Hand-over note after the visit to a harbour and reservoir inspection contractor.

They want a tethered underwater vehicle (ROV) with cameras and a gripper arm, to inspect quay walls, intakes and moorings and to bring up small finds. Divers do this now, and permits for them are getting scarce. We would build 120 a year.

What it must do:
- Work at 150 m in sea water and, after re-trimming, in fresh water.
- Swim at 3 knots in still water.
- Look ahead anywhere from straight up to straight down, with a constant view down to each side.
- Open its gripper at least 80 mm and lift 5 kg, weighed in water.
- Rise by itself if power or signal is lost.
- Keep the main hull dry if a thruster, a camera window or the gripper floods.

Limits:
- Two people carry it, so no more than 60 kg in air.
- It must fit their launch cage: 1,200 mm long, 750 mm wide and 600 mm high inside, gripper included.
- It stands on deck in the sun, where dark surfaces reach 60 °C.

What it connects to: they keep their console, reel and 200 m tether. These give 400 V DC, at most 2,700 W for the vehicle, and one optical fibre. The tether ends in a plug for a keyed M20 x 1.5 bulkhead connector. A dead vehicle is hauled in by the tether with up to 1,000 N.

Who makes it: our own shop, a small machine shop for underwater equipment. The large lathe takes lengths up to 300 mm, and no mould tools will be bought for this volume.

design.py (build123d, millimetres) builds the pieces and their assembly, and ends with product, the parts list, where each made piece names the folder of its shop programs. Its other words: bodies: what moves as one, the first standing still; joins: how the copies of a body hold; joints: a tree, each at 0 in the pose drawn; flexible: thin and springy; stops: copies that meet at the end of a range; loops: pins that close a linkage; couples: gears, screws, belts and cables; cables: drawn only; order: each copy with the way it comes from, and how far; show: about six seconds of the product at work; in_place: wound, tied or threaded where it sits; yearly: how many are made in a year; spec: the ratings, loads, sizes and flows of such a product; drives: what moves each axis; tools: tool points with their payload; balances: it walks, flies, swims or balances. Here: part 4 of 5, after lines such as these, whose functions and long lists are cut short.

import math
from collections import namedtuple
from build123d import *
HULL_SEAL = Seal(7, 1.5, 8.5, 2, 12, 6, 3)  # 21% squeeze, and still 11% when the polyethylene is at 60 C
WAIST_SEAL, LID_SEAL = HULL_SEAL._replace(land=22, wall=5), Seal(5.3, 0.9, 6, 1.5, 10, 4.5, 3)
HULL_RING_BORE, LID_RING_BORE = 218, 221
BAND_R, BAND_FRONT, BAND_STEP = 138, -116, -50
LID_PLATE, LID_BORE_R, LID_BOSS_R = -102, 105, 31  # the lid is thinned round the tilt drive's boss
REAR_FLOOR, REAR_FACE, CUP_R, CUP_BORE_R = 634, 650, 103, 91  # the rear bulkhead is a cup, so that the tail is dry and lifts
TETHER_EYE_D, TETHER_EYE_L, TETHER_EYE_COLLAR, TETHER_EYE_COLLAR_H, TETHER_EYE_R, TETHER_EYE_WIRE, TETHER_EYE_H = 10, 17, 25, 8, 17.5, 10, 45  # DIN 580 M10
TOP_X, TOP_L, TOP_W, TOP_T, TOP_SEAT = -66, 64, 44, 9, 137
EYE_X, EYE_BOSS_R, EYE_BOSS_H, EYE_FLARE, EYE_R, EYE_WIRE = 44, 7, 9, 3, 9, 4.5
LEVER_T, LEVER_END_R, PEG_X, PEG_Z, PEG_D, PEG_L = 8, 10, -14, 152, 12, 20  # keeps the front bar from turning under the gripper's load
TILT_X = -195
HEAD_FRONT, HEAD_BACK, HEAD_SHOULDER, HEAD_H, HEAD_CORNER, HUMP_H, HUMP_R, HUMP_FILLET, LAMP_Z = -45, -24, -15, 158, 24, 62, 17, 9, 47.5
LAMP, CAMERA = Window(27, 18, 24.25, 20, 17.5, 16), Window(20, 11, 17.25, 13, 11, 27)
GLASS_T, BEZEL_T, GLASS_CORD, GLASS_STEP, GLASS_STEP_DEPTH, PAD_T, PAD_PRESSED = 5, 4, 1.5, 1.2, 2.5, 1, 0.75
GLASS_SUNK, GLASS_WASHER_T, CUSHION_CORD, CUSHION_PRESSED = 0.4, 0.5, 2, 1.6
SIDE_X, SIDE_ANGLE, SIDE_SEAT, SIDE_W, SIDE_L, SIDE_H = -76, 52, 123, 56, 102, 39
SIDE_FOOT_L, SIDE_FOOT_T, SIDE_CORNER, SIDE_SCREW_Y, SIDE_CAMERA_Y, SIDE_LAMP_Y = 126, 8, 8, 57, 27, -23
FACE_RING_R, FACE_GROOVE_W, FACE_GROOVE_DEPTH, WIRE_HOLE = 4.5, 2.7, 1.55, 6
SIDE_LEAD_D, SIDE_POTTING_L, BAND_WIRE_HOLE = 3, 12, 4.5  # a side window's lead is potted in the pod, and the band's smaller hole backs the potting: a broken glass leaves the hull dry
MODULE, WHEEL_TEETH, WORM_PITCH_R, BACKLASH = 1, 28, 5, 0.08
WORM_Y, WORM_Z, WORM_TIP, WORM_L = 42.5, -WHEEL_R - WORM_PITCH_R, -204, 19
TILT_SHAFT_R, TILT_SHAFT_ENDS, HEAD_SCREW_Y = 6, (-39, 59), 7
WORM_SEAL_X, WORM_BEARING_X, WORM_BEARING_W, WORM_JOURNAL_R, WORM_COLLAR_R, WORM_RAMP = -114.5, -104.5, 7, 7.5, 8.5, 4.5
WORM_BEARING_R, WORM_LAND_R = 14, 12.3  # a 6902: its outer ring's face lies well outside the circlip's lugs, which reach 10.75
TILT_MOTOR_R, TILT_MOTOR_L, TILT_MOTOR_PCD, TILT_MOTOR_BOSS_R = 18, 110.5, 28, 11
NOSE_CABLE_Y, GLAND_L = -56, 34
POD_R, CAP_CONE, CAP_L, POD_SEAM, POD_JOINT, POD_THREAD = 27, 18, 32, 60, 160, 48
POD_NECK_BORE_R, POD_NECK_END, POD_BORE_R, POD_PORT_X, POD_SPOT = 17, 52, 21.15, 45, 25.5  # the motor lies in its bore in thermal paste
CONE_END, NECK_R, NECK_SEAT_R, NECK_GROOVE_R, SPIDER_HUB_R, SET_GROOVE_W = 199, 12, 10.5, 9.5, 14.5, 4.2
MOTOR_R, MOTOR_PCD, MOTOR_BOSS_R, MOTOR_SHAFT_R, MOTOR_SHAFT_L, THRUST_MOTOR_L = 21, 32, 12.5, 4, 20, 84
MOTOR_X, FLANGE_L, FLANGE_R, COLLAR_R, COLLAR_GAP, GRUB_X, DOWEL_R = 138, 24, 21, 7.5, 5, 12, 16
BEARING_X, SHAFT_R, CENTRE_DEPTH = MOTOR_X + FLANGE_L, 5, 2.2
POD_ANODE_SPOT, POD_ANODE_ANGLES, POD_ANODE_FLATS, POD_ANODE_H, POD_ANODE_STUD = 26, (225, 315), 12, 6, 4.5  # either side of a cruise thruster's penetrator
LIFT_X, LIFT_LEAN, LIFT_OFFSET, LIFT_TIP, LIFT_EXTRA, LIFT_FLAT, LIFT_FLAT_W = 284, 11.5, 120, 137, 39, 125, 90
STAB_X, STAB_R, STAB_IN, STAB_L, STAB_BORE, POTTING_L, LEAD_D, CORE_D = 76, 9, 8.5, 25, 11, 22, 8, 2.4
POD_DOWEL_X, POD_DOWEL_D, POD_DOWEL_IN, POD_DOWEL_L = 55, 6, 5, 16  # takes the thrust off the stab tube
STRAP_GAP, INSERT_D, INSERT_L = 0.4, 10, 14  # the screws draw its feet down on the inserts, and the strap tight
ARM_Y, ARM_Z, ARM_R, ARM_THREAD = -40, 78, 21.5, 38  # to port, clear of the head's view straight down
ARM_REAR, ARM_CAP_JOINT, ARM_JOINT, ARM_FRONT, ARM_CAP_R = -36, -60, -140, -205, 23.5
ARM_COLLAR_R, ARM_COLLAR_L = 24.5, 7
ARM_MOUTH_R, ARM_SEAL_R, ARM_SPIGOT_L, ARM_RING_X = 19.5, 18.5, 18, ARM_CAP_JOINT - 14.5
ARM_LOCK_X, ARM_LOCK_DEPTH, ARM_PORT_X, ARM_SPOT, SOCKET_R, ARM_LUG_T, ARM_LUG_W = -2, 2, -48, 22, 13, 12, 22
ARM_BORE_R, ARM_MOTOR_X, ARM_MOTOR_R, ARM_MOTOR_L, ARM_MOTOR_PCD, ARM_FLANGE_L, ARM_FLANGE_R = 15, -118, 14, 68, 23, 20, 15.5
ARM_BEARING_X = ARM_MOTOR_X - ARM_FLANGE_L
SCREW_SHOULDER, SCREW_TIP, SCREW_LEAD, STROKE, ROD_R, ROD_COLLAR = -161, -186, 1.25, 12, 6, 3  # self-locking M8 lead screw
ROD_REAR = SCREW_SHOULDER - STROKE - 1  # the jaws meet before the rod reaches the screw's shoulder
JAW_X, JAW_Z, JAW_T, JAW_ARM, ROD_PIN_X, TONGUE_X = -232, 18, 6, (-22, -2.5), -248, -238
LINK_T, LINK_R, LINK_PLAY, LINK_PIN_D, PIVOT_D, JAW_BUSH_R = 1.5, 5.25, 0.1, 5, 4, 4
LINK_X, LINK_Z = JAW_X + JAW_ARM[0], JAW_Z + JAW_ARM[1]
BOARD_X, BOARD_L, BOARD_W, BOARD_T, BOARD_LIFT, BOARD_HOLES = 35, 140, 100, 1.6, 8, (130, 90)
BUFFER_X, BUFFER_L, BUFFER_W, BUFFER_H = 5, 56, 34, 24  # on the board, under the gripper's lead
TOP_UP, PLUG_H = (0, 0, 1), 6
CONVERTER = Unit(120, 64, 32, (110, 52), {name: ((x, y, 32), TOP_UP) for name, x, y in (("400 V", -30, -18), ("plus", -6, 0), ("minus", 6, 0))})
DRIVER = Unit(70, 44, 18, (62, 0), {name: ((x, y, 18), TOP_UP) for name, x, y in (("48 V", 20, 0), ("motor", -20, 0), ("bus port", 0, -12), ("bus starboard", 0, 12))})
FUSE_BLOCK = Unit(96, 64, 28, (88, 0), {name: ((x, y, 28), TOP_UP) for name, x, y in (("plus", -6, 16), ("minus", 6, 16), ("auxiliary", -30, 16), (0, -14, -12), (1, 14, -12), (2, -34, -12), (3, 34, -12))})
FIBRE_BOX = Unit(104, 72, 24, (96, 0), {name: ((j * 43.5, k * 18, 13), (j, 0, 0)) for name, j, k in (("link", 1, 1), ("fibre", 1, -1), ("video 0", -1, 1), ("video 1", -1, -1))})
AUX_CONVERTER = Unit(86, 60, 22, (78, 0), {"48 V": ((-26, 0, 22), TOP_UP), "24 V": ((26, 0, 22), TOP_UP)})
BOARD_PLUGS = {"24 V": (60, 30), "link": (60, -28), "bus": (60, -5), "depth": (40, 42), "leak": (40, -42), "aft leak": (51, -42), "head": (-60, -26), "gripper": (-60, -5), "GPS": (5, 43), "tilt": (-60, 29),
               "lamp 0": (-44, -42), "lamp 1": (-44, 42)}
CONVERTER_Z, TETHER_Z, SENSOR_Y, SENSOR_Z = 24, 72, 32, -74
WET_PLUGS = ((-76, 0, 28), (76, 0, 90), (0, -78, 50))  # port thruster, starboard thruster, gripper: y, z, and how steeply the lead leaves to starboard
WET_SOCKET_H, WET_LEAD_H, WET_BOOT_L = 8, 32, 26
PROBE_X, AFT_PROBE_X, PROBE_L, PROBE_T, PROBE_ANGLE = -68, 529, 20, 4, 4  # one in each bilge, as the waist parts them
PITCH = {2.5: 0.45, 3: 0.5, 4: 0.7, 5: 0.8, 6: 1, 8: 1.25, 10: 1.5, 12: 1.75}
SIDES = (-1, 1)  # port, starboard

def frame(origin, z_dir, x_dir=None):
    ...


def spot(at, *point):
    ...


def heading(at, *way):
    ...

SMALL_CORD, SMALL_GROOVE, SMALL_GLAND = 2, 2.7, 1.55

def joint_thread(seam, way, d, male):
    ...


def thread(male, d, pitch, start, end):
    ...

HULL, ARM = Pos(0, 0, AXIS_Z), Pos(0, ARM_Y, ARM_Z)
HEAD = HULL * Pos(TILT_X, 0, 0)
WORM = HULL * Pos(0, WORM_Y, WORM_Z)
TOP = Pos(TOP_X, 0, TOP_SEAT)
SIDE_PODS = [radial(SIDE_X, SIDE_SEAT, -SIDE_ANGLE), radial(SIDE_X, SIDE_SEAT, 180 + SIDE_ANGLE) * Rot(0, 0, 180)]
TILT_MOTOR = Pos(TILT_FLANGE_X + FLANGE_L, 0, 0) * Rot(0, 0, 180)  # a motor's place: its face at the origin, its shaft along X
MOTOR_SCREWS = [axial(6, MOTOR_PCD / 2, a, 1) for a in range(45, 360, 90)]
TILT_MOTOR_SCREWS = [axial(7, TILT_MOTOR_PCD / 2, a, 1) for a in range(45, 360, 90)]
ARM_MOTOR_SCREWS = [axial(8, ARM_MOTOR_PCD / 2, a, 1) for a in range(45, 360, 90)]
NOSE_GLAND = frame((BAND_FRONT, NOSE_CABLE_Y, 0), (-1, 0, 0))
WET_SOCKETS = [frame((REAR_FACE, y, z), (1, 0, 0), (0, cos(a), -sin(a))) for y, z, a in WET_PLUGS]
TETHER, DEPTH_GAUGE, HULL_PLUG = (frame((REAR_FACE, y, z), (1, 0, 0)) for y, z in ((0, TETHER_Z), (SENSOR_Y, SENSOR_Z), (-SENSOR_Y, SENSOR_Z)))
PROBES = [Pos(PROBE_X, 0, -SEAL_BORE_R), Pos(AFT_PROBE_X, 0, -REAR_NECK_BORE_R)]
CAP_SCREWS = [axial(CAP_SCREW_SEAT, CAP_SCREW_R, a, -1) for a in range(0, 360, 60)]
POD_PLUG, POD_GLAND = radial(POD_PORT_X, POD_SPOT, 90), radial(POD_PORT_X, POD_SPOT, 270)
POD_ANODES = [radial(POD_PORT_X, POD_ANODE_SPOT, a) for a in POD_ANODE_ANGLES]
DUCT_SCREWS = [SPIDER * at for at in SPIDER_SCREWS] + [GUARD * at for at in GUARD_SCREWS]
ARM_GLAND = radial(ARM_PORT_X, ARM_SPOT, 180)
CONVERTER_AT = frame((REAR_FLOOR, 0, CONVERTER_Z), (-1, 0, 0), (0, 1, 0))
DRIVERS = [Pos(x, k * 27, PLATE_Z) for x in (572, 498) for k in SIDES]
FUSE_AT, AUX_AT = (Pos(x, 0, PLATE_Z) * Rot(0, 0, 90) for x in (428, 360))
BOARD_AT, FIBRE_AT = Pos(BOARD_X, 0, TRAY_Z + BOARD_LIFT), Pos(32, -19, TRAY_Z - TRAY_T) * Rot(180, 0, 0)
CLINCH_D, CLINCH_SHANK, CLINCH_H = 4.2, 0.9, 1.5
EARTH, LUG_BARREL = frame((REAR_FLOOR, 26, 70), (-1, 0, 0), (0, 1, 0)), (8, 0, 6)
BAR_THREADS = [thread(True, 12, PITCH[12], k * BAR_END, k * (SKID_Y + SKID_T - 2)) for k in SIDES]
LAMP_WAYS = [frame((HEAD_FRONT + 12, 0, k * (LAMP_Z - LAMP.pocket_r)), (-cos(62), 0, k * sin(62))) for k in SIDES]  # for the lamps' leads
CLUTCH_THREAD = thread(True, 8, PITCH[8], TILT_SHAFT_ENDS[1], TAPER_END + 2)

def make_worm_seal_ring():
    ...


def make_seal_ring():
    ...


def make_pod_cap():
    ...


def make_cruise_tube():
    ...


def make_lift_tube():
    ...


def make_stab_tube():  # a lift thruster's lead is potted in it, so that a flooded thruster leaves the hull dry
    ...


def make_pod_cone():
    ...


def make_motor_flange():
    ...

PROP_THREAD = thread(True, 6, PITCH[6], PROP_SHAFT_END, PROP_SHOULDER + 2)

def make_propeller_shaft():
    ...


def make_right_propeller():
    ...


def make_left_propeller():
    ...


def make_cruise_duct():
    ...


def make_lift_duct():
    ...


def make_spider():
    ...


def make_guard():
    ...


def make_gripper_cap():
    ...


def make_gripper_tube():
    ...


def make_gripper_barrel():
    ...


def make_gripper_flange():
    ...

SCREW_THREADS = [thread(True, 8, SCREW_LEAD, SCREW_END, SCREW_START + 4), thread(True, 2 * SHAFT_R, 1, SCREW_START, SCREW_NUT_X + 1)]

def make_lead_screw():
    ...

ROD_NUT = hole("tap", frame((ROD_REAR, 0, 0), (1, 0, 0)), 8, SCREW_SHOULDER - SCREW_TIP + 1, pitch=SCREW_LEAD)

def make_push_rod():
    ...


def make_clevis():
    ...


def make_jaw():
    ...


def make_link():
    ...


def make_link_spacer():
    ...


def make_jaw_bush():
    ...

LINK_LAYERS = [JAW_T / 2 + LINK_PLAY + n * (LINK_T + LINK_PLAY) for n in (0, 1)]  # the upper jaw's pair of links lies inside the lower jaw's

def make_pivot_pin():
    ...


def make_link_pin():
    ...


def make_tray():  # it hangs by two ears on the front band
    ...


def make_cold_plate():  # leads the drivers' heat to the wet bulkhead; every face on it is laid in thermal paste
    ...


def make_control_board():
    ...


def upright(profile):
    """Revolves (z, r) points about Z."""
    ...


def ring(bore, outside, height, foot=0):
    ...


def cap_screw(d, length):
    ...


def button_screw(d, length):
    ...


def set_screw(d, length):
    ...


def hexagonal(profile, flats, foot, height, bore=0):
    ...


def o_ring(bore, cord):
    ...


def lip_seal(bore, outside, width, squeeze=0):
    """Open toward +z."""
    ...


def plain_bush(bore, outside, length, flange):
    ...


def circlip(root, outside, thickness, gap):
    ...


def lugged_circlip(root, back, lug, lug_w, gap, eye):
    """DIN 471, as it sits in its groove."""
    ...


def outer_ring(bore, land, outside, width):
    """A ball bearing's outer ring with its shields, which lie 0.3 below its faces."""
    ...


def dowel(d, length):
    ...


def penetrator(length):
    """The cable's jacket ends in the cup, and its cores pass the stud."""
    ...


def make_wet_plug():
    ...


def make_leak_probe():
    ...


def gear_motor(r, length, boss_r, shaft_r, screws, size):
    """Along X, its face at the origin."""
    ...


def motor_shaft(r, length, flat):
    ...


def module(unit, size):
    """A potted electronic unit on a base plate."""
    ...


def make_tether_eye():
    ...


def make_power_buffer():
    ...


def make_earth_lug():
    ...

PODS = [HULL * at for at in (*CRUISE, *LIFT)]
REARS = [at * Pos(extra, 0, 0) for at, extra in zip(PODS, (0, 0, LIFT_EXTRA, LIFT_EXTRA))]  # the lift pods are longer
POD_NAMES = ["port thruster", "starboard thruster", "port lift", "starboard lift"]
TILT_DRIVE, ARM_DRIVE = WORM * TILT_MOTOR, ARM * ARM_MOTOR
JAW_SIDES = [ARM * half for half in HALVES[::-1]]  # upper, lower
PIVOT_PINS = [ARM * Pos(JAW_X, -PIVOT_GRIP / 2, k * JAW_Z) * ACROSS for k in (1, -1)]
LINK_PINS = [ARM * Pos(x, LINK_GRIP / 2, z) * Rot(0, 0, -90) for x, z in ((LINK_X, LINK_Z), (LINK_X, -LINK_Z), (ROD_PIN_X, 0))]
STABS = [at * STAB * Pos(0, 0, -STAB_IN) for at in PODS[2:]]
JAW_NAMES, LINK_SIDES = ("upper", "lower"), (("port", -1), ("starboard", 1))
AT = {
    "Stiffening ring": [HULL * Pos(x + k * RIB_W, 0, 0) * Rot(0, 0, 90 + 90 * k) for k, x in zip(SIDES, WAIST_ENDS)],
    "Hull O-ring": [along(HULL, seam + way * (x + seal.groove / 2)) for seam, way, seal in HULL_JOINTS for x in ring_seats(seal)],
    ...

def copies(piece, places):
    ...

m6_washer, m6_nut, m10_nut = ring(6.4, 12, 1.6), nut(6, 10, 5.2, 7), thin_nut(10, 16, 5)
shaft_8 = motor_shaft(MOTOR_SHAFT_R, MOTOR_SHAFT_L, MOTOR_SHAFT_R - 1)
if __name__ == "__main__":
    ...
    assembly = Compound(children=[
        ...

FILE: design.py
        TILT_DRIVE * Pos(FLANGE_L + 2 * WORM_BEARING_W, 0, 0) * make_worm_seal_ring(),  # Worm seal ring-1
        *copies(lip_seal(15, 22, 7), AT["Worm seal"]),  # Worm seal
        *copies(ring(15, 19.2, WORM_BEARING_W), AT["Worm bearing"]),  # Worm bearing inner
        *copies(outer_ring(19.8, 2 * WORM_LAND_R, 2 * WORM_BEARING_R, WORM_BEARING_W), AT["Worm bearing"]),  # Worm bearing outer
        *copies(lugged_circlip(14.3, 2.2, 3.6, 3.4, 3.3, 1.7), AT["Worm circlip"]),  # Worm circlip
        *copies(cap_screw(4, 30), AT["Tilt flange screw"]),  # Tilt flange screw
        *copies(make_pod_cap(), PODS),  # Pod cap
        *copies(make_cruise_tube(), PODS[:2]),  # Cruise tube
        *copies(make_lift_tube(), PODS[2:]),  # Lift tube
        *copies(make_pod_cone(), REARS),  # Pod cone
        *copies(make_motor_flange(), AT["Motor"]),  # Motor flange
        *copies(gear_motor(MOTOR_R, THRUST_MOTOR_L, MOTOR_BOSS_R, MOTOR_SHAFT_R, MOTOR_SCREWS, 4), AT["Motor"]),  # Thruster motor
        *copies(shaft_8, AT["Motor"]),  # Thruster motor shaft
        *copies(cap_screw(4, 12), AT["Motor screw"]),  # Motor screw
        *copies(make_propeller_shaft(), AT["Motor"]),  # Propeller shaft
        *copies(set_screw(4, 4), AT["Shaft set screw"]),  # Shaft set screw
        *copies(ring(10, 15.1, 8), AT["Bearing"]),  # Bearing inner
        *copies(outer_ring(15.7, 22, 26, 8), AT["Bearing"]),  # Bearing outer
        *copies(lugged_circlip(9.6, 1.8, 3.3, 3, 2.4, 1.5), AT["Circlip"]),  # Circlip
        *copies(dowel(3, 8), AT["Dowel"]),  # Dowel
        *copies(lip_seal(10, 22, 7), AT["Shaft seal"]),  # Shaft seal
        *copies(make_seal_ring(), AT["Seal ring"]),  # Seal ring
        *copies(plain_bush(10, 12, 10, 18), AT["Neck bush"]),  # Neck bush
        *copies(o_ring(POD_THREAD - 2.5, 2), AT["Pod O-ring"]),  # Pod O-ring
        *copies(o_ring(2 * POD_NECK_BORE_R - 3.5, 2), AT["Cap O-ring"]),  # Cap O-ring
        *copies(cap_screw(3, 20), AT["Cap screw"]),  # Cap screw
        *copies(hexagonal([(-7, 0), (-7, 4, 0.6), (0, 4), (0, 5.8), (5, 5.8, 0.3), (5, 0)], 12, 0.5, 4), AT["Test plug"]),  # Test plug
        *copies(penetrator(8), AT["Penetrator"]),  # Penetrator
        *copies(hexagonal([(-POD_ANODE_STUD, 0), (-POD_ANODE_STUD, 1.5, 0.3), (0, 1.5), (0, 5.8), (POD_ANODE_H, 5.8, 0.5), (POD_ANODE_H, 0)], POD_ANODE_FLATS, 0, POD_ANODE_H - 0.5), AT["Pod anode"]),  # Pod anode
        *copies(penetrator(25), AT["Lid penetrator"]),  # Lid penetrator
        *copies(m10_nut, AT["Penetrator nut"]),  # Penetrator nut
        *copies(hexagonal([(-19, 5), (-19, 8, 1), (0, 8), (0, 10.5), (WET_SOCKET_H, 10.5), (WET_SOCKET_H, 7.5), (20, 7.5, 0.8), (20, 0), (-10, 0), (-10, 5)], 22, 0, 7, 16), AT["Wet socket"]),  # Wet socket
        *copies(make_wet_plug(), AT["Wet socket"]),  # Wet plug
        *copies(make_stab_tube(), AT["Stab tube"]),  # Stab tube
        *copies(ring(LEAD_D, STAB_BORE - 0.1, POTTING_L), STABS),  # Potting
        *copies(o_ring(2 * STAB_R - 3.5, SMALL_CORD), AT["Stab O-ring"]),  # Stab O-ring
        *copies(dowel(POD_DOWEL_D, POD_DOWEL_L), AT["Pod dowel"]),  # Pod dowel
        *copies(dowel(3, 18), AT["Drive pin"]),  # Drive pin
        *copies(make_left_propeller(), AT["Left propeller"]),  # Left propeller
        *copies(make_right_propeller(), AT["Right propeller"]),  # Right propeller
        *copies(m6_washer, AT["Propeller washer"]),  # Propeller washer
        *copies(m6_nut, AT["Propeller nut"]),  # Propeller nut
        *copies(make_spider(), AT["Spider"]),  # Spider
        *copies(set_screw(4, SPIDER_HUB_R - NECK_GROOVE_R), AT["Spider screw"]),  # Spider screw
        *copies(make_guard(), AT["Guard"]),  # Guard
        *copies(make_cruise_duct(), REARS[:2]),  # Cruise duct
        *copies(make_lift_duct(), REARS[2:]),  # Lift duct
        *copies(button_screw(2.5, 8), AT["Duct screw"]),  # Duct screw
        ARM * make_gripper_cap(),  # Gripper cap-1
        ARM * make_gripper_tube(),  # Gripper tube-1
        ARM * make_gripper_barrel(),  # Gripper barrel-1
        *copies(o_ring(ARM_THREAD - 2.5, 2), AT["Gripper O-ring"]),  # Gripper O-ring
        *copies(o_ring(2 * ARM_SEAL_R - 3.5, SMALL_CORD), AT["Gripper cap O-ring"]),  # Gripper cap O-ring
        *copies(set_screw(4, ARM_COLLAR_R - ARM_SEAL_R), AT["Gripper cap screw"]),  # Gripper cap screw
        ARM_DRIVE * make_gripper_flange(),  # Gripper flange-1
        ARM_DRIVE * gear_motor(ARM_MOTOR_R, ARM_MOTOR_L, 8, 3, ARM_MOTOR_SCREWS, 2.5),  # Gripper motor-1
        ARM_DRIVE * motor_shaft(3, 16, 2.5),  # Gripper motor shaft-1
        *copies(cap_screw(2.5, 12), AT["Gripper motor screw"]),  # Gripper motor screw
        ARM_DRIVE * make_lead_screw(),  # Lead screw-1
        *copies(ring(10, 15.7, 8), AT["Thrust bearing"]),  # Thrust bearing inner
        *copies(ring(16.3, 26, 8), AT["Thrust bearing"]),  # Thrust bearing outer
        *copies(m10_nut, AT["Bearing nut"]),  # Bearing nut
        ARM * make_push_rod(),  # Push rod-1
        *copies(lip_seal(12, 20, 5, 0.5), AT["Rod seal"]),  # Rod seal
        ARM * make_clevis(),  # Clevis-1
        *copies(cap_screw(3, 14), AT["Clevis screw"]),  # Clevis screw
        *copies(make_jaw(), AT["Jaw"]),  # Jaw
        *copies(make_jaw_bush(), AT["Jaw bush"]),  # Jaw bush
        *copies(make_link(), AT["Link"]),  # Link
        *copies(make_pivot_pin(), PIVOT_PINS),  # Pivot pin
        *copies(make_link_pin(), LINK_PINS),  # Link pin
        *copies(make_link_spacer(), AT["Link spacer"]),  # Link spacer
        *copies(circlip(3.2, 7, 0.6, 2.7), AT["Pivot clip"]),  # Pivot clip
        *copies(circlip(4, 9, 0.7, 3.3), AT["Link clip"]),  # Link clip
        HULL * make_tray(),  # Tray-1
        *copies(cap_screw(4, 10), AT["Tray screw"]),  # Tray screw
        HULL * make_cold_plate(),  # Cold plate-1
        *copies(cap_screw(5, 20), AT["Plate screw"]),  # Plate screw
        *copies(make_leak_probe(), AT["Leak probe"]),  # Leak probe
        HULL * CONVERTER_AT * module(CONVERTER, 4),  # Main converter-1
        *copies(cap_screw(4, 10), AT["Converter screw"]),  # Converter screw
        *copies(module(DRIVER, 3), AT["Thruster driver"]),  # Thruster driver
        HULL * FUSE_AT * module(FUSE_BLOCK, 3),  # Fuse block-1
        HULL * FIBRE_AT * module(FIBRE_BOX, 3),  # Fibre converter-1
        HULL * AUX_AT * module(AUX_CONVERTER, 3),  # Auxiliary converter-1
        *copies(cap_screw(3, 8), AT["Unit screw"]),  # Unit screw
        *copies(upright([(-CLINCH_SHANK, 1.5), (-CLINCH_SHANK, CLINCH_D / 2), (0, CLINCH_D / 2), (0, 3.15), (CLINCH_H, 3.15), (CLINCH_H, 1.5)]), AT["Clinch nut"]),  # Clinch nut
        *copies(make_earth_lug(), AT["Earth lug"]),  # Earth lug
        *copies(cap_screw(4, 8), AT["Earth screw"]),  # Earth screw
        *copies(hexagonal([(-6, 0), (-6, 1.5, 0.3), (0, 1.5), (0, 2.6), (BOARD_LIFT, 2.6), (BOARD_LIFT, 1.5), (2, 1.5), (2, 0)], 5.5, 0, BOARD_LIFT, 4), AT["Board post"]),  # Board post
        HULL * BOARD_AT * make_control_board(),  # Control board-1
        HULL * BOARD_AT * Pos(BUFFER_X, 0, BOARD_T) * make_power_buffer(),  # Power buffer-1
        *copies(cap_screw(3, 6), AT["Board screw"]),  # Board screw
        *copies(hexagonal([(-19, 6), (-19, 10, 1), (0, 10), (0, 13), (12, 13), (12, 11), (48, 11, 1), (48, 8), (30, 8), (30, 0), (-10, 0), (-10, 6)], 27, 0, 10, 20), AT["Tether connector"]),  # Tether connector
        *copies(make_tether_eye(), AT["Tether eye"]),  # Tether eye
        *copies(hexagonal([(-19, 2.5), (-19, 5, 0.5), (0, 5), (0, 7.5), (10, 7.5, 1), (10, 2), (7, 2), (7, 0), (-12, 0), (-12, 2.5)], 16, 0, 7, 12), AT["Depth gauge"]),  # Depth gauge
    ])


# ======== The product
def made(name, material, finish, *threads):
    return {name: {"folder": name.lower().replace(" ", "_"), "material": material, "finish": finish, **({"threads": list(threads)} if threads else {})}}


def stud(d, pitch, length, start=0, male=True):
    return {"male": male, "d": d, "pitch": pitch, "from": [0, 0, start], "to": [0, 0, start - length]}


def unit(bought, material, finish, grams, *threads):
    return {"bought": bought, "material": material, "finish": finish, "grams": grams, **({"threads": list(threads)} if threads else {})}


def stainless(bought):
    return {"bought": bought, "material": "stainless steel 316", "finish": "stainless steel"}


def nitrile(bore, cord):
    return {"bought": f"ORING {bore:g}x{cord:g}", "material": "rubber NBR", "finish": "black rubber"}


def motor(name, bought, grams, screws, size, shaft_grams=10):
    taps = [{"male": False, "d": size, "pitch": PITCH[size], "from": [0, at.position.Y, at.position.Z], "to": [-7, at.position.Y, at.position.Z]} for at in screws]
    return {name: unit(bought, "steel", "steel", grams, *taps), name + " shaft": unit(bought, "steel C45", "steel", shaft_grams)}


def names(piece, *numbers):
    return [f"{piece}-{n}" for n in numbers or range(1, len(AT[piece]) + 1)]


def block(piece, k, size):
    """The k-th run of that many copies, counted from 0."""
    return names(piece, *range(k * size + 1, (k + 1) * size + 1))


def put(what, way=None, travel=60):
    step = {"put": [what] if isinstance(what, str) else what}
    return step if way is None else {**step, "from": list(way), "travel": travel}


def fit(what, travel=40, way=(0, 0, 1)):
    """Steps for copies that come in along their own z; those that share a direction go together."""
    steps = {}
    for name in what:
        piece, _, number = name.rpartition("-")
        direction = tuple(round(v, 6) + 0 for v in heading(AT[piece][int(number) - 1], *way))
        steps.setdefault(direction, []).append(name)
    return [put(together, direction, travel) for direction, together in steps.items()]


def group(name, *steps):
    return {"group": name, "steps": list(steps)}


def glaze(kind, n):
    """Module, washer, glass, O-rings, bezel and screws of one window."""
    out = heading(AT[kind][n - 1], 0, 0, 1)
    return [*(put(f"{kind}{part}-{n}", out, 35) for part in WINDOW_PARTS[kind]), *fit(block(kind + " screw", n - 1, 6), 15)]


def glazing(kind, n):
    return [f"{kind}{part}-{n}" for part in WINDOW_PARTS[kind]] + block(kind + " screw", n - 1, 6)


WINDOW_PARTS = {"Camera": ("", " washer", " glass", " O-ring", " cushion", " bezel"), "Lamp": (" pad", "", " washer", " glass", " O-ring", " cushion", " bezel")}
TUBES, DUCTS = ([*names("Cruise " + piece, 1, 2), *names("Lift " + piece, 1, 2)] for piece in ("tube", "duct"))
PROPELLERS = ["Left propeller-1", "Right propeller-1", "Right propeller-2", "Left propeller-2"]
PORT, STARBOARD, UP, DOWN, FORE, BACK = (0, -1, 0), (0, 1, 0), (0, 0, 1), (0, 0, -1), (-1, 0, 0), (1, 0, 0)


def thruster_steps(k):
    n, name, aft = k + 1, POD_NAMES[k], heading(PODS[k], 1, 0, 0)
    screws = block("Duct screw", k, len(DUCT_SCREWS))
    stab = [group(name + " stab", put(f"Stab tube-{k - 1}"), {"put": [f"Potting-{k - 1}"], "in_place": "poured"}, *(step for ring in block("Stab O-ring", k - 2, 3) for step in fit([ring], 25)))] if k > 1 else []
    port = [put(f"@{name} stab", heading(PODS[k], 0, 0, -1), 20), *fit(names("Pod dowel", k - 1), 10)] if stab else fit([f"Penetrator-{n}", *block("Pod anode", k, len(POD_ANODES))])
    return [
        group(name + " shaft", put(f"Propeller shaft-{n}"), *(put([f"Bearing inner-{b}", f"Bearing outer-{b}"], aft, 130) for b in (2 * n - 1, 2 * n)), put(f"Circlip-{n}", aft, 120)),
        group(name + " drive", put(f"Motor flange-{n}"), put([f"Thruster motor-{n}", f"Thruster motor shaft-{n}"], -aft, 30), *fit(block("Motor screw", k, 4)),
              put(f"@{name} shaft", aft, 30), *fit(names("Shaft set screw", n), 25)),
        group(name + " cap", put(f"Pod cap-{n}"), put(f"Cap O-ring-{n}", aft, 10)),
        *stab,
        group(name, put(f"Pod cone-{n}"), put(f"Dowel-{n}", -aft, 35), put(f"Shaft seal-{n}", -aft, 55), put(f"Seal ring-{n}", -aft, 50), put(f"Neck bush-{n}", aft, 15),
              put(f"Pod O-ring-{n}", -aft, 20), put(f"@{name} drive", -aft, 160), put(TUBES[k], -aft, 130), *port, *fit(names("Test plug", n)),
              put(f"@{name} cap", -aft, 20), *fit(block("Cap screw", k, len(CAP_SCREWS))),  # the motor's leads are plugged to the pod's lead under the cap
              put(f"Spider-{n}", aft, 50), *fit(block("Spider screw", k, 2), 10),  # turned square to the tube's port, wherever the cone's thread has stopped, and locked
              *fit(names("Drive pin", n), 25), put(PROPELLERS[k], aft, 50), put(f"Propeller washer-{n}", aft, 20),
              put(f"Propeller nut-{n}", aft, 20), put(DUCTS[k], aft, 85), *fit(screws[:8], 15), put(f"Guard-{n}", aft, 15), *fit(screws[8:], 15))]


def both_ways(piece, travel=40):
    return [put(f"{piece}-{n}", way, travel) for n, way in ((1, PORT), (2, STARBOARD))]


ALLOY, STEEL, SHEET_ALLOY, BRONZE, NICKEL_SILVER, ACETAL = "aluminium 6061-T6", "stainless steel 316", "aluminium 5052-H32", "phosphor bronze", "nickel silver", "acetal (POM)"
MILD_STEEL, PET, PE = "mild steel S235", "PET", "HDPE"
YELLOW, BLACK, GUNMETAL, DARK, BRIGHT = "#f5b105 paint", "#141416 plastic", "#565b60 anodised aluminium", "#26282b anodised aluminium", "stainless steel"
DRIVE_SPEED, HOSE_CLAMP = 2200 * 6, "worm-drive hose clamp 50 to 70 x 9"
LINKS = [(f"{jaw} {side} link", jaw, k * (y + LINK_T / 2), j * LINK_Z) for jaw, j, y in zip(JAW_NAMES, (1, -1), LINK_LAYERS) for side, k in LINK_SIDES]
LIFT_OUT = [heading(at, 0, 0, 1) for at in PODS[2:]]
LIFT_UP = [heading(at, -1, 0, 0) for at in PODS[2:]]


def cable(d, finish, *way, widest=0, on_head=0):
    """Runs through the points with its corners rounded; the last legs, on_head of them, turn with the head."""
    points = [Vector(p) for p in way]
    legs = [b - a for a, b in zip(points, points[1:])]
    turns = [0, *(math.tan(math.radians(a.get_angle(b)) / 2) for a, b in zip(legs, legs[1:])), 0]
    room = [leg.length / (turns[n] + turns[n + 1] + 1e-9) for n, leg in enumerate(legs)]
    through = [["head" if on_head == len(legs) else "hull", points[0], legs[0].normalized()]]
    for n in range(1, len(legs)):
        body, a, b = "head" if n > len(legs) - on_head else "hull", legs[n - 1].normalized(), legs[n].normalized()
        radius = min(widest or 4.5 * d, room[n - 1], room[n])
        cut, bulge = radius * turns[n], radius * (math.hypot(1, turns[n]) - 1)
        arc = [(points[n] - a * cut, a), (points[n] + (b - a).normalized() * bulge, (a + b).normalized()), (points[n] + b * cut, b)] if cut > 0.1 else [(points[n], a)]
        through += [[body, at, way] for at, way in arc if (at - through[-1][1]).length > 0.1]
    if (points[-1] - through[-1][1]).length > 0.1:
        through.append(["head" if on_head else "hull", points[-1], legs[-1].normalized()])
    return {"d": d, "finish": finish, "through": through}


def hull(*points):
    return [spot(HULL, *p) for p in points]


def plug(unit, at, name, straight):
    """From a unit's plug, straight out."""
    return [spot(HULL * at * frame(*unit.plugs[name]), 0, 0, PLUG_H + z) for z in (0, straight)]


def board(name, straight):
    return [spot(HULL * BOARD_AT, *BOARD_PLUGS[name], BOARD_T + z) for z in (0, straight)]


def back(points):
    return points[::-1]


def through_gland(at, inside, outside):
    return [spot(at, 0, 0, z) for z in (-inside, GLAND_L, GLAND_L + outside)]


def cores(n):
    """Three phases and the Hall sensors' bundle, from a thruster's motor to its penetrator or stab tube."""
    x, end = (POD_PORT_X, POD_SPOT) if n < 2 else (STAB_X, POD_R - STAB_IN)
    motor_back = (PODS[n].inverse() * REARS[n]).position.X + MOTOR_X - THRUST_MOTOR_L
    offsets = [(j * (CORE_D / 2 + 0.1), k * (CORE_D / 2 + 0.1)) for j in SIDES for k in SIDES]
    return [cable(CORE_D, CORD_BLACK, *(spot(PODS[n], *p) for p in ((motor_back, y, -dx), (x + dx, y, -dx), (x + dx, y, -end))), widest=7.5 + CORE_D / 2 + 0.1 - dx) for dx, y in offsets]


def to_wet_plug(n, straight):
    return [spot(HULL * WET_SOCKETS[n], WET_BOOT_L + x, 0, WET_LEAD_H) for x in (straight, 0)]


def from_wet_socket(n, to_x):
    return hull((REAR_FACE - 10, *WET_PLUGS[n][:2]), (to_x, *WET_PLUGS[n][:2]))


def cruise_cables(n, k):
    free = [(154, 142, 252), (126, 118, 218), (128, 70, 216), (160, 40, 178), (223, 30, 136), (285, 30, 112), (370, 30, 80), (440, 30, 80)]
    x, y, _ = DRIVERS[n].position + DRIVER.plugs["motor"][0]
    return [cable(LEAD_D, JACKET, *through_gland(PODS[n] * POD_GLAND, 0, 22), *((x, k * y, z) for x, y, z in free), *TAIL_WAYS[n], *to_wet_plug(n, (84, 38)[n]), widest=150),
            cable(LEAD_D, CORD_BLACK, *from_wet_socket(n, x), *hull((x, WET_PLUGS[n][0], 49)), *back(plug(DRIVER, DRIVERS[n], "motor", 57)))]


def lift_cable(n, k):
    slack = [(400, 8, 64), (552, 8, 72), (552, 58, 62), (515, 58, 58)]  # it is plugged in with the rear bulkhead 100 short of home
    return cable(LEAD_D, CORD_BLACK, STABS[n - 2].position, spot(PODS[n], STAB_X, 0, 20 - LIFT_OFFSET), *hull(*((x, k * y, z) for x, y, z in slack)), *back(plug(DRIVER, DRIVERS[n], "motor", 60)), widest=25)


def side_cables(n, k):
    pod = HULL * SIDE_PODS[n]
    return [cable(SIDE_LEAD_D, CORD_BLACK, spot(pod, 0, SIDE_CAMERA_Y, SIDE_H - CAMERA.pocket_depth + 7), spot(pod, 0, SIDE_CAMERA_Y, -42), *hull((-44, k * 20, -52)), *back(plug(FIBRE_BOX, FIBRE_AT, f"video {n}", 22))),
            cable(SIDE_LEAD_D, CORD_RED, spot(pod, 0, SIDE_LAMP_Y, SIDE_H - LAMP.pocket_depth + PAD_PRESSED), spot(pod, 0, SIDE_LAMP_Y, -42), *hull((-30, k * 50, -70), (-9, k * 82, -36), (-9, k * 82, 42)), *back(board(f"lamp {n}", 24)))]


def bus(first, out, second, into, rise):
    return cable(3, CORD_GREY, *plug(DRIVER, DRIVERS[first], out, rise), *back(plug(DRIVER, DRIVERS[second], into, rise)))


def slack_loop(y, heights=(-10, 20, 50)):
    """A lead from the rear is plugged to the tray before the band goes home, and folds into an S."""
    return hull(*((x, y, heights[n]) for x, n in ((290, 0), (148, 0), (148, 1), (228, 1), (228, 2), (130, 2))))


JACKET, CORD_BLACK, CORD_RED, CORD_GREY = "#f2b807 rubber", "black rubber", "red rubber", "grey rubber"
CAMERA_BACK = HEAD_FRONT + CAMERA.pocket_depth - 7
TAIL_WAYS = [hull((510, 16, -232), (560, 54, -158), (636, 64, -112), (678, 54, -86)), hull((505, 54, -228), (560, 74, -146), (646, 88, -94)), hull((520, -2, -244), (566, 34, -166), (630, 38, -134))]
HEAD_SERVICE_LOOP = [(60, -34, 62), (60, -62, 54), (-70, NOSE_CABLE_Y, 54), (-70, NOSE_CABLE_Y, 0)]  # slack for drawing the lid
TILT_LEAD_X = TILT_MOTOR.position.X + TILT_MOTOR_L + 14
TILT_SERVICE_LOOP = [(TILT_LEAD_X, WORM_Y, WORM_Z), (TILT_LEAD_X, 72, WORM_Z), (-64, 72, WORM_Z), (-64, 64, 62), (54, 58, 64), (54, 29, 64)]
HEAD_TWIST_LOOP = [(-170, -45, 26), (-134, -41, 26), (-134, -41, -26), (TILT_X, -51, -26), (TILT_X, -51, 0)]  # in the port cheek; it takes up the head's turn
TETHER_CORES = [spot(HULL * TETHER, 0, 0, -10) + (0, y, z) for y, z in ((-2.6, -1), (3.4, -1.5), (0.8, 3.6))]  # 400 V, earth, fibre
CABLES = [
    *(lead for n, k in enumerate(SIDES) for lead in cruise_cables(n, k)),
    *(lift_cable(n, k) for n, k in enumerate(SIDES, 2)),
    *(core for n in range(4) for core in cores(n)),
    *(lead for n, k in enumerate(SIDES) for lead in side_cables(n, k)),
    cable(5, CORD_BLACK, *through_gland(ARM * ARM_GLAND, ARM_SPOT - ARM_MOTOR_R, 17), (-10, ARM_Y + 73, ARM_Z), (150, ARM_Y + 60, 70), (300, 0, 62), (460, 0, 68), *TAIL_WAYS[2], *to_wet_plug(2, 18), widest=150),
    cable(5, CORD_BLACK, *from_wet_socket(2, 400), *hull((316, 8, -58)), *slack_loop(14), *hull((90, 14, 50)), *back(board("gripper", 32))),
    cable(3, CORD_BLACK, *board("head", 44), *hull(*HEAD_SERVICE_LOOP), *through_gland(HULL * NOSE_GLAND, LID_PLATE - BAND_FRONT, 20), *hull(*HEAD_TWIST_LOOP),
          *(spot(HEAD, *p) for p in ((0, TILT_SHAFT_ENDS[0] + 8, 0), (1.2, -20, 0), (1.2, 0.8, 0), (CAMERA_BACK, 0.8, 0))), widest=9.5, on_head=4),
    *(cable(1.5, CORD_RED, *(spot(HEAD, *p) for p in ((CAMERA_BACK, 0, k * 2.4), spot(at, 0, 0, -29.2), spot(at, 0, 0, 4.2))), on_head=2) for k, at in zip(SIDES, LAMP_WAYS)),
    cable(4, CORD_GREY, spot(TILT_DRIVE, -TILT_MOTOR_L, 0, 0), *hull(*TILT_SERVICE_LOOP), *back(board("tilt", 46))),
    cable(3, CORD_BLACK, spot(HULL * TOP, 0, 0, TOP_T - 2), *hull((TOP_X, 0, 80)), *back(board("GPS", 62))),
    cable(2, CORD_GREY, *hull(spot(PROBES[0], 0, 0, PROBE_T), (PROBE_X, 0, -88), (20, 0, -88), (75, -70, -40), (75, -70, 36)), *back(board("leak", 18))),
    cable(2, CORD_GREY, *hull(spot(PROBES[1], 0, 0, PROBE_T), (AFT_PROBE_X, 0, -88), (400, -32, -74), (316, -40, -54)), *slack_loop(-48), *back(board("aft leak", 32))),
    cable(3, CORD_BLACK, spot(HULL * DEPTH_GAUGE, 0, 0, -12), *hull((400, SENSOR_Y, SENSOR_Z), (316, 40, -54)), *slack_loop(48), *back(board("depth", 32))),
    cable(5, CORD_RED, TETHER_CORES[0], TETHER_CORES[0] - (64, 0, 0), *back(plug(CONVERTER, CONVERTER_AT, "400 V", 20))),
    cable(2.5, "green and yellow rubber", TETHER_CORES[1], TETHER_CORES[1] - (21, 0, 0), *(spot(HULL * EARTH * Pos(LUG_BARREL), 0, 0, z) for z in (9, 0))),
    cable(2, "orange rubber", TETHER_CORES[2], TETHER_CORES[2] - (30, 0, 0), *hull((560, 0, 82), (400, 0, 80), (340, 0, 50)), *slack_loop(-1, (50, 20, -7)), plug(FIBRE_BOX, FIBRE_AT, "fibre", 0)[0], widest=15),
    *(cable(6.5, finish, plug(CONVERTER, CONVERTER_AT, pole, 0)[0], *back(plug(FUSE_BLOCK, FUSE_AT, pole, 22))) for pole, finish in (("plus", CORD_RED), ("minus", CORD_BLACK))),
    *(cable(7, CORD_RED, *plug(FUSE_BLOCK, FUSE_AT, n, 26), *hull((558, k * 14, 28)), *back(plug(DRIVER, DRIVERS[n], "48 V", 36)), widest=22) for n, k in enumerate(SIDES)),
    *(cable(7, CORD_RED, *plug(FUSE_BLOCK, FUSE_AT, n, 24), *hull((478, k * 42, 26)), *back(plug(DRIVER, DRIVERS[n], "48 V", 34)), widest=22) for n, k in enumerate(SIDES, 2)),
    cable(4, CORD_RED, *plug(FUSE_BLOCK, FUSE_AT, "auxiliary", 14), *back(plug(AUX_CONVERTER, AUX_AT, "48 V", 20))),
    cable(5, CORD_RED, *plug(AUX_CONVERTER, AUX_AT, "24 V", 23), *slack_loop(30), *back(board("24 V", 32))),
    cable(4, CORD_GREY, *plug(FIBRE_BOX, FIBRE_AT, "link", 44), *hull((126, -34, 36)), *back(board("link", 18))),
    cable(3, CORD_GREY, *plug(DRIVER, DRIVERS[2], "bus port", 16), *hull((470, -50, 10), (340, -48, 10)), *slack_loop(-16), *back(board("bus", 32))),
    bus(2, "bus starboard", 0, "bus starboard", 12), bus(0, "bus port", 1, "bus starboard", 21), bus(1, "bus port", 3, "bus port", 12),
]

product = {
    "name": "Intervention ROV with gripper arm",
    "yearly": 120,
    "pieces": {
        **made("Hull waist", PE, BLACK), **made("Fore hull", PE, BLACK), **made("Aft hull", PE, BLACK), **made("Tail cap", PE, BLACK),
        **made("Stiffening ring", ALLOY, "aluminium"), **made("Front band", ALLOY, "#3a3e3c anodised aluminium"), **made("Lid", ALLOY, DARK), **made("Rear bulkhead", ALLOY, DARK),
        **made("Top plate", ALLOY, DARK), **made("Side pod", ALLOY, "#3a3e3c anodised aluminium"),
        **made("Sleeve", SHEET_ALLOY, YELLOW), **made("Handle", ALLOY, YELLOW), **made("Eye boss", SHEET_ALLOY, YELLOW), **made("Wing", SHEET_ALLOY, YELLOW),
        **made("Gusset", SHEET_ALLOY, YELLOW), **made("Saddle", SHEET_ALLOY, YELLOW), **made("Strap", STEEL, YELLOW), **made("Skid lug", SHEET_ALLOY, YELLOW),
        **made("Skid", PE, "#f0efe9 plastic"), **made("Cross bar", STEEL, YELLOW, *BAR_THREADS), **made("Gripper lug", STEEL, YELLOW), **made("Gripper socket", STEEL, BRIGHT),
        **made("Bar lever", STEEL, YELLOW), **made("Trim weight", MILD_STEEL, "#f0efe9 paint"), **made("Worm steady", ACETAL, "white plastic"), **made("Worm seal ring", ALLOY, "aluminium"), **made("Seal ring", ALLOY, "aluminium"),
        **made("Cheek", PE, "#08080c gloss plastic"), **made("Yoke", ALLOY, DARK), **made("Head", ALLOY, DARK), **made("Lamp bezel", ALLOY, DARK), **made("Camera bezel", ALLOY, DARK),
        **made("Lamp washer", PET, "black plastic"), **made("Camera washer", PET, "black plastic"),
        **made("Tilt shaft", STEEL, BRIGHT, CLUTCH_THREAD), **made("Worm", STEEL, BRIGHT), **made("Worm wheel", BRONZE, "bronze"), **made("Tilt flange", ALLOY, "aluminium"),
        **made("Pod cap", ALLOY, DARK), **made("Cruise tube", ALLOY, GUNMETAL, joint_thread(POD_JOINT, -1, POD_THREAD, False)),
        **made("Lift tube", ALLOY, GUNMETAL, joint_thread(POD_JOINT + LIFT_EXTRA, -1, POD_THREAD, False)), **made("Pod cone", ALLOY, GUNMETAL, joint_thread(POD_JOINT, -1, POD_THREAD, True)),
        **made("Motor flange", ALLOY, "aluminium"), **made("Propeller shaft", STEEL, BRIGHT, PROP_THREAD), **made("Stab tube", ALLOY, GUNMETAL),
        **made("Left propeller", "PA12", YELLOW), **made("Right propeller", "PA12", YELLOW), **made("Spider", ALLOY, DARK), **made("Guard", ALLOY, DARK),
        **made("Cruise duct", ALLOY, "#1d1d20 anodised aluminium"), **made("Lift duct", ALLOY, "#1d1d20 anodised aluminium"),

        **made("Gripper cap", ALLOY, GUNMETAL), **made("Gripper tube", ALLOY, GUNMETAL, joint_thread(ARM_JOINT, 1, ARM_THREAD, False)),
        **made("Gripper barrel", ALLOY, GUNMETAL, joint_thread(ARM_JOINT, 1, ARM_THREAD, True)), **made("Gripper flange", ALLOY, "aluminium"), **made("Clevis", ALLOY, "#737a80 anodised aluminium"),
        **made("Lead screw", BRONZE, "bronze", *SCREW_THREADS), **made("Push rod", STEEL, BRIGHT, thread(False, 8, SCREW_LEAD, ROD_REAR, ROD_REAR - ROD_NUT.depth)),
        **made("Jaw", STEEL, BRIGHT), **made("Jaw bush", BRONZE, "bronze"), **made("Link", NICKEL_SILVER, "nickel"),
        **made("Pivot pin", STEEL, BRIGHT), **made("Link pin", STEEL, BRIGHT), **made("Link spacer", NICKEL_SILVER, "nickel"),
        **made("Tray", SHEET_ALLOY, "aluminium"), **made("Cold plate", ALLOY, "aluminium"), **made("Control board", "FR4", "green"),
        **motor("Thruster motor", "brushless planetary gear motor 42 mm, 48 V, 400 W, 6:1, 2200 rpm, 1.7 N m, Hall sensors", 620, MOTOR_SCREWS, 4),
        **motor("Tilt motor", "planetary gear motor 36 mm with encoder, 24 V, 1 A, 51:1, 110 rpm, 1.5 N m", 409, TILT_MOTOR_SCREWS, 3),
        **motor("Gripper motor", "planetary gear motor 28 mm, 24 V, 20 W, 71:1, 120 rpm, 1.2 N m", 210, ARM_MOTOR_SCREWS, 2.5, 5),
        "Bearing inner": {"bought": "BEARING 6000"}, "Bearing outer": {"bought": "BEARING 6000"},
        "Worm bearing inner": {"bought": "BEARING 6902"}, "Worm bearing outer": {"bought": "BEARING 6902"},
        **{f"Thrust bearing {name}": unit("angular contact ball bearing 7000, 10 x 26 x 8, 2.6 kN static", "bearing steel 100Cr6", "steel", grams) for name, grams in (("inner", 6), ("outer", 13))},
        "Shaft seal": unit("rotary pressure shaft seal 10 x 22 x 7, FKM, 20 bar", "rubber FKM", "black rubber", 4.6),
        "Worm seal": unit("rotary pressure shaft seal 15 x 22 x 7, FKM, 20 bar", "rubber FKM", "black rubber", 3.5),
        "Rod seal": unit("U-cup rod seal 12 x 20 x 5, NBR", "rubber NBR", "black rubber", 1),
        "Shaft bung": unit("cable bung for a 6.5 mm bore and 3 mm cable, NBR", "rubber NBR", "black rubber", 0.4),
        "Neck bush": unit("flanged plain bush 10 x 12 x 10 for use under water", "acetal (POM)", "dark grey plastic", 0.7),
        "Yoke bush": unit("flanged plain bush 12 x 14 x 9 for use under water", "acetal (POM)", "dark grey plastic", 0.8),
        "Circlip": {**unit("circlip DIN 471 10 x 1, stainless", "stainless spring steel 301", BRIGHT, 0.4), "flexible": True},
        "Worm circlip": {**unit("circlip DIN 471 15 x 1, stainless", "stainless spring steel 301", BRIGHT, 0.7), "flexible": True},
        "Disc spring": unit("disc spring DIN 2093 A 16, 16 x 8.2 x 0.9, stainless", "stainless spring steel 301", BRIGHT, 1),
        "Strap insert": unit("threaded insert M5 in M10 x 1.5, 14 long, stainless", STEEL, BRIGHT, 5, stud(INSERT_D, 1.5, INSERT_L), stud(5, PITCH[5], INSERT_L, male=False)),
        "Anode": unit("zinc disc anode 36 x 14", "zinc", "zinc", 95),
        "Pod anode": unit("zinc button anode 12 x 6 with M3 stud", "zinc", "zinc", 5.5, stud(3, PITCH[3], POD_ANODE_STUD)),
        "Float": unit("two-part polyurethane casting resin for rigid buoyancy foam, 0.29 g/cm3, 30 bar", "resin", "black plastic", 130),
        **{name: unit("polyurethane potting compound for subsea cables", "resin", "black plastic", grams) for name, grams in (("Potting", 1), ("Side potting", 0.3))},
        "Pivot clip": stainless("DIN6799 3.2"), "Link clip": stainless("DIN6799 4"), "Lever peg": stainless(f"ISO2338 {PEG_D}x{PEG_L}"), "Dowel": stainless("ISO2338 3x8"), "Drive pin": stainless("ISO2338 3x18"),
        "Pod dowel": stainless(f"ISO2338 {POD_DOWEL_D}x{POD_DOWEL_L}"),
        "Hull O-ring": nitrile(HULL_RING_BORE, HULL_SEAL.cord), "Lid O-ring": nitrile(LID_RING_BORE, LID_SEAL.cord), "Face O-ring": nitrile(2 * FACE_RING_R, 2),
        "Small O-ring": nitrile(2 * TILT_SHAFT_R, SMALL_CORD), "Stab O-ring": nitrile(2 * STAB_R - 3.5, SMALL_CORD), "Gripper cap O-ring": nitrile(2 * ARM_SEAL_R - 3.5, SMALL_CORD),
        "Lamp O-ring": nitrile(2 * LAMP.glass_r, GLASS_CORD), "Camera O-ring": nitrile(2 * CAMERA.glass_r, GLASS_CORD), "Pod O-ring": nitrile(POD_THREAD - 2.5, 2),
        **{f"{kind} cushion": nitrile(2 * (w.glass_r - CUSHION_CORD), CUSHION_CORD) for kind, w in (("Lamp", LAMP), ("Camera", CAMERA))},
        "Cap O-ring": nitrile(2 * POD_NECK_BORE_R - 3.5, 2), "Gripper O-ring": nitrile(ARM_THREAD - 2.5, 2),
        "Lamp glass": unit("toughened glass disc 40 x 5", "glass", "clear", 16), "Camera glass": unit("toughened glass disc 26 x 5", "glass", "clear", 7),
        "Lamp": unit("LED module with reflector 35 mm, 24 V 20 W", "aluminium", "chrome", 12), "Camera": unit("low-light camera module 22 mm, 700 lines, 12 V 1 W", "ABS", "black plastic", 10),
        "GPS aerial": unit("subsea GPS aerial 5 V, M6 x 0.75 stud with face seal", "acetal (POM)", "black plastic", 15, stud(6, 0.75, 7)),
        **{name: unit(f"potted cable penetrator M10 x 1 x {length} with face seal, cable 3 to 8 mm, 30 bar", STEEL, "#4a4d52 steel", grams, stud(10, 1, length))
           for name, length, grams in (("Penetrator", 8, 28), ("Lid penetrator", 25, 33))},
        "Wet socket": unit("subsea bulkhead connector M16 x 1.5 with face seal, 3 x 20 A and 5 signal contacts, keyed", STEEL, BRIGHT, 60, stud(16, 1.5, 19), stud(15, 1, 10, 20)),
        "Wet plug": unit("subsea angle plug with locking ring, 3 x 20 A and 5 signal contacts, keyed", "acetal (POM)", "black plastic", 30, stud(15, 1, 13, 21, False)),
        "Leak probe": unit("water leak probe 5 V, self-adhesive", "ABS", "blue plastic", 2),
        "Test plug": unit("vacuum test plug M8 x 1 with face seal", "brass", "brass", 6, stud(8, 1, 7)),
        "Tether connector": unit("subsea bulkhead connector M20 x 1.5 with face seal, 2 x 600 V 10 A, earth and one fibre, keyed", STEEL, BRIGHT, 160, stud(20, 1.5, 19)),
        "Depth gauge": unit("pressure sensor 30 bar, 5 V, output 0.5 to 4.5 V, M10 x 1 with face seal", STEEL, BRIGHT, 25, stud(10, 1, 19)),
        "Lifting eye": unit("eye bolt M6, ring 22 mm, 150 kg", STEEL, YELLOW, 10, stud(6, 1, EYE_BOSS_H - 1)),
        "Tether eye": unit("eye bolt DIN580 M10, 230 kg, stainless A4", STEEL, BRIGHT, 94, stud(TETHER_EYE_D, PITCH[TETHER_EYE_D], TETHER_EYE_L)),
        "Hose clamp": {**unit(HOSE_CLAMP, STEEL, BRIGHT, 9), "flexible": True}, "Hose clamp worm": unit(HOSE_CLAMP, STEEL, BRIGHT, 7),
        "Main converter": unit("isolated DC-DC converter 400 V to 48 V, 3 kW, baseplate cooled, with input fuse and thermal cut-out", "aluminium", "black paint", 650),
        "Auxiliary converter": unit("DC-DC converter 48 V to 24 V, 200 W", "aluminium", "aluminium", 220),
        "Power buffer": unit("supercapacitor module 27 V 1 F, ten cells, with charge limiter and diode", "PBT-GF30 V0", "black plastic", 50),
        "Thruster driver": unit("brushless motor driver 48 V 20 A, RS-485, Hall inputs", "aluminium", "blue paint", 95),
        "Fuse block": unit("fuse block 58 V 80 A with return bar, four 15 A and one 5 A fuses", "PBT-GF30 V0", "black plastic", 150),
        "Fibre converter": unit("fibre converter 24 V 8 W, three video channels with 12 V camera supply, RS-485", "aluminium", "grey paint", 210),
        "Clinch nut": stainless("CLINCH M3"),
        "Earth lug": unit("ring terminal M4 for 1.5 mm2, angled", "copper", "tin", 1),
        "Lamp pad": unit("thermal pad 35 x 1, silicone, 6 W/mK", "silicone", "grey rubber", 1.6),
        "Board post": unit("hexagon standoff M3 x 8, male and female", "brass", "brass", 1.5, stud(3, 0.5, 6), stud(3, 0.5, BOARD_LIFT - 2, BOARD_LIFT, False)),
        **{name: stainless(bought) for name, bought in {
            "Hull screw": "ISO7380 M5x30", "Lid screw": "ISO7380 M4x30", "Tail screw": "ISO4762 M6x35", "Top plate screw": "ISO4762 M4x12", "Side pod screw": "ISO7380 M5x16",
            "Keel screw": "ISO4762 M5x20", "Keel nut": "ISO7040 M5", "Strap screw": "ISO4762 M5x16", "Skid washer": "ISO7089 M6", "Skid screw": "ISO4017 M6x35", "Skid nut": "ISO7040 M6",
            "Bar washer": "ISO7089 M12", "Bar nut": "ISO7040 M12", "Lock screw": "ISO4762 M5x30", "Cheek screw": "ISO4762 M3x20", "Rim screw": "ISO7380 M4x20", "Yoke screw": "ISO4762 M5x16",
            "Sleeve screw": "ISO7380 M8x20", "Steady screw": "ISO4762 M3x20", "Plate screw": "ISO4762 M5x20", "Lamp screw": "ISO4762 M2.5x8", "Camera screw": "ISO4762 M2.5x8", "Tilt flange screw": "ISO4762 M4x30",
            "Motor screw": "ISO4762 M4x12", "Shaft set screw": "ISO4026 M4x4", "Cap screw": "ISO4762 M3x20", "Propeller washer": "ISO7089 M6", "Propeller nut": "ISO7040 M6",
            "Duct screw": "ISO7380 M2.5x8", "Gripper motor screw": "ISO4762 M2.5x12", "Clevis screw": "ISO4762 M3x14", "Tray screw": "ISO4762 M4x10", "Converter screw": "ISO4762 M4x10",
            "Unit screw": "ISO4762 M3x8", "Earth screw": "ISO4762 M4x8", "Tail washer": "ISO7089 M6", "Board screw": "ISO4762 M3x6", "Hull washer": "ISO7089 M5", "Waist pin": "ISO4026 M8x30",
            "Anode screw": "ISO4762 M6x20", "Trim screw": "ISO7380 M10x50", "Head screw": "ISO4762 M4x20", "Clutch nut": "ISO4035 M8", "Tilt motor screw": "ISO4762 M3x12",
            "Penetrator nut": "ISO4035 M10x1", "Bearing nut": "ISO4035 M10x1", "Spider screw": "ISO4026 M4x5", "Gripper cap screw": "ISO4026 M4x6"}.items()},
    },
    "bodies": {
        "hull": ["Hull waist-1"],
        **{name + " rotor": [f"{piece}-{k + 1}" for piece in ("Thruster motor shaft", "Propeller shaft", "Shaft set screw", "Circlip", "Drive pin", "Propeller washer", "Propeller nut")]
           + [PROPELLERS[k], *block("Bearing inner", k, 2)] for k, name in enumerate(POD_NAMES)},
        "head": ["Head-1", "Tilt shaft-1", "Shaft bung-1", "Worm wheel-1", "Head screw-1", *names("Disc spring"), *names("Clutch nut"), *names("Small O-ring"),
                 *glazing("Camera", 1), *glazing("Lamp", 1), *glazing("Lamp", 2)],
        "worm": ["Worm-1", "Tilt motor shaft-1", "Shaft set screw-5", "Worm circlip-1", *names("Worm bearing inner", 1, 2)],
        "lead screw": ["Lead screw-1", "Gripper motor shaft-1", "Shaft set screw-6", "Bearing nut-1", *names("Thrust bearing inner", 1, 2)],
        "push rod": ["Push rod-1", "Link pin-3", "Link clip-3"],
        **{f"{side} jaw": [f"Jaw-{n}", f"Jaw bush-{n}", f"Link pin-{n}", f"Link clip-{n}", *block("Link spacer", n - 1, 2)] for n, side in enumerate(JAW_NAMES, 1)},
        **{name: [f"Link-{n}"] for n, (name, *_) in enumerate(LINKS, 1)},
    },
    # Screws and screwed joints that have no lock nut are set in threadlocker, which also keeps stainless steel from seizing and the sea out of the threads.
    # The anodes lie on bare metal: one each on lid, rear bulkhead and sleeve, two on each cruise thruster. Their leads' screens bond the lift thrusters and the gripper to the bulkhead.
    "joins": [
        *([name, "Sleeve-1", "weld"] for piece in ("Handle", "Eye boss", "Wing", "Gusset", "Skid lug") for name in names(piece)),  # TIG
        *([f"Saddle-{n}", f"Wing-{n}", "weld"] for n in (1, 2)), *([f"Gusset-{n}", f"Wing-{(n + 1) // 2}", "weld"] for n in range(1, 5)),
        ["Gripper lug-1", "Cross bar-1", "weld"], ["Gripper socket-1", "Gripper lug-1", "weld"], ["Bar lever-1", "Cross bar-1", "weld"], ["Lever peg-1", "Bar lever-1", "weld"],
        ["Sleeve-1", "Fore hull-1", "clamp"], *([f"Strap-{n}", f"Lift tube-{n}", "clamp"] for n in (1, 2)),
        *(join for n in (1, 2) for join in ([f"Pod dowel-{n}", f"Lift tube-{n}", "press"], [f"Potting-{n}", f"Stab tube-{n}", "glue"])),
        *([f"Side potting-{n}", f"Side pod-{(n + 1) // 2}", "glue"] for n in range(1, 5)),  # the lead's jacket ends in it
        ["Leak probe-1", "Front band-1", "glue"], ["Leak probe-2", "Rear bulkhead-1", "glue"],
        ["Power buffer-1", "Control board-1", "glue"],  # and soldered
        *([f"Hose clamp-{n}", f"{piece}-{(n + 1) // 2}", "clamp"] for n in range(1, 5) for piece in ("Cruise tube", "Saddle")),
        *([f"{piece}-{n}", f"Pod cone-{n}", "press"] for n in range(1, 5) for piece in ("Dowel", "Shaft seal", "Neck bush")),
        *([name, f"Propeller shaft-{k + 1}", "press"] for k in range(4) for name in (f"Drive pin-{k + 1}", *block("Bearing inner", k, 2))),
        *([f"Worm bearing inner-{n}", "Worm-1", "press"] for n in (1, 2)), *([f"Thrust bearing inner-{n}", "Lead screw-1", "press"] for n in (1, 2)),
        ["Shaft bung-1", "Tilt shaft-1", "press"],  # and potted with its cable
        ["Worm seal-1", "Lid-1", "press"], *([f"Yoke bush-{n}", f"Yoke-{n}", "press"] for n in (1, 2)), *([f"Jaw bush-{n}", f"Jaw-{n}", "press"] for n in (1, 2)),
        *([name, "Tray-1", "press"] for name in names("Clinch nut")),  # clinched: the sheet flows into the nut's undercut
        *([f"Camera-{n}", host, "glue"] for n, host in enumerate(("Head-1", "Side pod-1", "Side pod-2"), 1)),
    ],
    "joints": [
        *({"name": name, "type": "hinge", "on": "hull", "moves": name + " rotor", "at": spot(at, BEARING_X, 0, 0), "axis": heading(at, 1, 0, 0)} for name, at in zip(POD_NAMES, REARS)),
        {"name": "tilt", "type": "hinge", "on": "hull", "moves": "head", "at": HEAD.position, "axis": STARBOARD, "range": [-90, 90]},  # homed against the lid, half a degree further, at a quarter of the current
        {"name": "worm", "type": "hinge", "on": "hull", "moves": "worm", "at": spot(WORM, WORM_BEARING_X, 0, 0), "axis": BACK},
        {"name": "grip", "type": "slide", "on": "hull", "moves": "push rod", "at": spot(ARM, ARM_FRONT + 15, 0, 0), "axis": BACK, "range": [0, STROKE]},
        {"name": "lead screw", "type": "hinge", "on": "hull", "moves": "lead screw", "at": spot(ARM, ARM_BEARING_X, 0, 0), "axis": BACK},
        *({"name": f"{side} jaw", "type": "hinge", "on": "hull", "moves": f"{side} jaw", "at": spot(at, JAW_X, 0, JAW_Z), "axis": heading(at, 0, -1, 0)} for side, at in zip(JAW_NAMES, JAW_SIDES)),
        *({"name": name, "type": "hinge", "on": f"{jaw} jaw", "moves": name, "at": spot(ARM, LINK_X, y, z), "axis": STARBOARD} for name, jaw, y, z in LINKS),
    ],
    "loops": [{"between": [name, "push rod"], "at": spot(ARM, ROD_PIN_X, y, 0), "axis": STARBOARD} for name, _, y, _ in LINKS],
    "stops": [{"joint": "grip", "at": 0, "between": ["Push rod-1", "Gripper barrel-1"]}, {"joint": "grip", "at": STROKE, "between": ["Jaw-1", "Jaw-2"]}],
    "couples": [{"follows": "worm", "drive": "tilt", "ratio": WHEEL_TEETH, "between": ["Worm-1", "Worm wheel-1"]},
                {"follows": "lead screw", "drive": "grip", "ratio": -360 / SCREW_LEAD, "between": ["Lead screw-1", "Push rod-1"]}],
    "drives": [
        *({"joint": name, "by": [f"Thruster motor-{n}", f"Thruster motor shaft-{n}"], "rated": 1.7, "peak": 2.5, "speed": DRIVE_SPEED} for n, name in enumerate(POD_NAMES, 1)),
        {"joint": "tilt", "by": ["Tilt motor-1", "Tilt motor shaft-1"], "rated": 4, "peak": 6, "speed": 23},  # the driver limits the current; a knock on the head slips the clutch
        {"joint": "grip", "by": ["Gripper motor-1", "Gripper motor shaft-1"], "rated": 1100, "peak": 1400, "speed": 2.5},  # the driver limits the current to that force, and a shunt senses the stall
    ],
    "tools": [{"on": "Clevis-1", "at": spot(ARM, JAW_X - 60, 0, 0), "payload_kg": 5}],
    # It weighs 53.2 kg with its leads and displaces 52.9 litres, so it floats level: 1.0 kg light in the sea and 0.4 kg at 150 m; for fresh water four of the six trim weights come off.
    # With 2.2 kg of them on the runners, buoyancy acts 27 mm above the centre of mass and rights it with 14 N m; full lift thrust makes 11.2 N m.
    # No thruster acts in pitch, so the controller reads the pitch from the compass and eases the lift thrust past 15 degrees; a heavy load comes up hanging under the nose.
    "balances": True,
    # 400 V, 8 A and one fibre come down the tether from the console, which isolates and fuses them and watches their insulation; the tether's earth goes to the bulkhead.
    # The console's stop button opens their contactor, and the board drops the drivers' enable line 0.5 s after the link fails; the vehicle then floats up.
    # Under water the board then opens the jaws too; without 400 V it does so from the power buffer, with lamps, cameras and tilt motor switched off.
    # 48 V, 62 A: main converter, two 10 mm2 leads (6.5 mm), fuse block; from there 15 A each to four drivers (7 mm, 2 x 2.5 mm2) and 5 A to the auxiliary converter (4 mm): 52 A at most.
    # Each driver feeds its thruster motor (limited to 12 A) and reads its Hall sensors (8 mm, 3 x 1.5 mm2 and five signals): the cruise pair through wet plugs, the lift pair through potted stab tubes.
    # 24 V, 8 A: auxiliary converter, 5 mm cable, control board; from its bridges the tilt motor with its encoder (limited to 0.4 A, 4 mm) and the gripper motor (limited to 1.1 A, 5 mm, wet plug);
    # through its fuses and switches the head's lamps (1.7 A, fuse 2.5 A, 3 mm, with the head's camera), the side lamps (0.8 A each, fuses 1.5 A, 3 mm) and the fibre converter (fuse 1 A, 4 mm, with RS-485 and video).
    # 12 V, 0.3 A: fibre converter to the three cameras. 5 V, 1 A: the board's regulator to controller, compass, encoder, GPS receiver and its aerial, depth gauge (3 mm each) and the two leak probes (2 mm).
    # A 16-bit converter on the board reads the depth gauge, through a filter, and the gauge's supply: a count is 0.9 cm of sea water. Each leak probe has an input of its own.
    # RS-485 and the enable line run from the board through the four drivers in turn (3 mm). No brakes: worm and lead screw lock themselves.
    # No fans: the main converter lies on the wet bulkhead, and the cold plate leads the other units' 75 W to it with a rise of 30 K. Plug housings are fitted once a lead has passed its hole.
    "cables": CABLES,
    "order": [
        group("sleeve", put("Sleeve-1"), *fit(names("Handle")), *fit(names("Eye boss"), way=BACK), *both_ways("Wing"),
              *(put(names("Gusset", n, n + 1), way) for n, way in ((1, PORT), (3, STARBOARD))), *both_ways("Saddle"), put(names("Skid lug"), DOWN), *fit(names("Lifting eye"))),
        put("Hull waist-1"), *fit(names("Strap insert"), 20), *(put(f"Hull O-ring-{n}", way, 30) for n, way in ((3, FORE), (4, FORE), (5, BACK), (6, BACK))),
        put("Stiffening ring-1", FORE, 40), put("Stiffening ring-2", BACK, 40), put("Fore hull-1", FORE, 80), put("Aft hull-1", BACK, 80), *fit(names("Waist pin")),
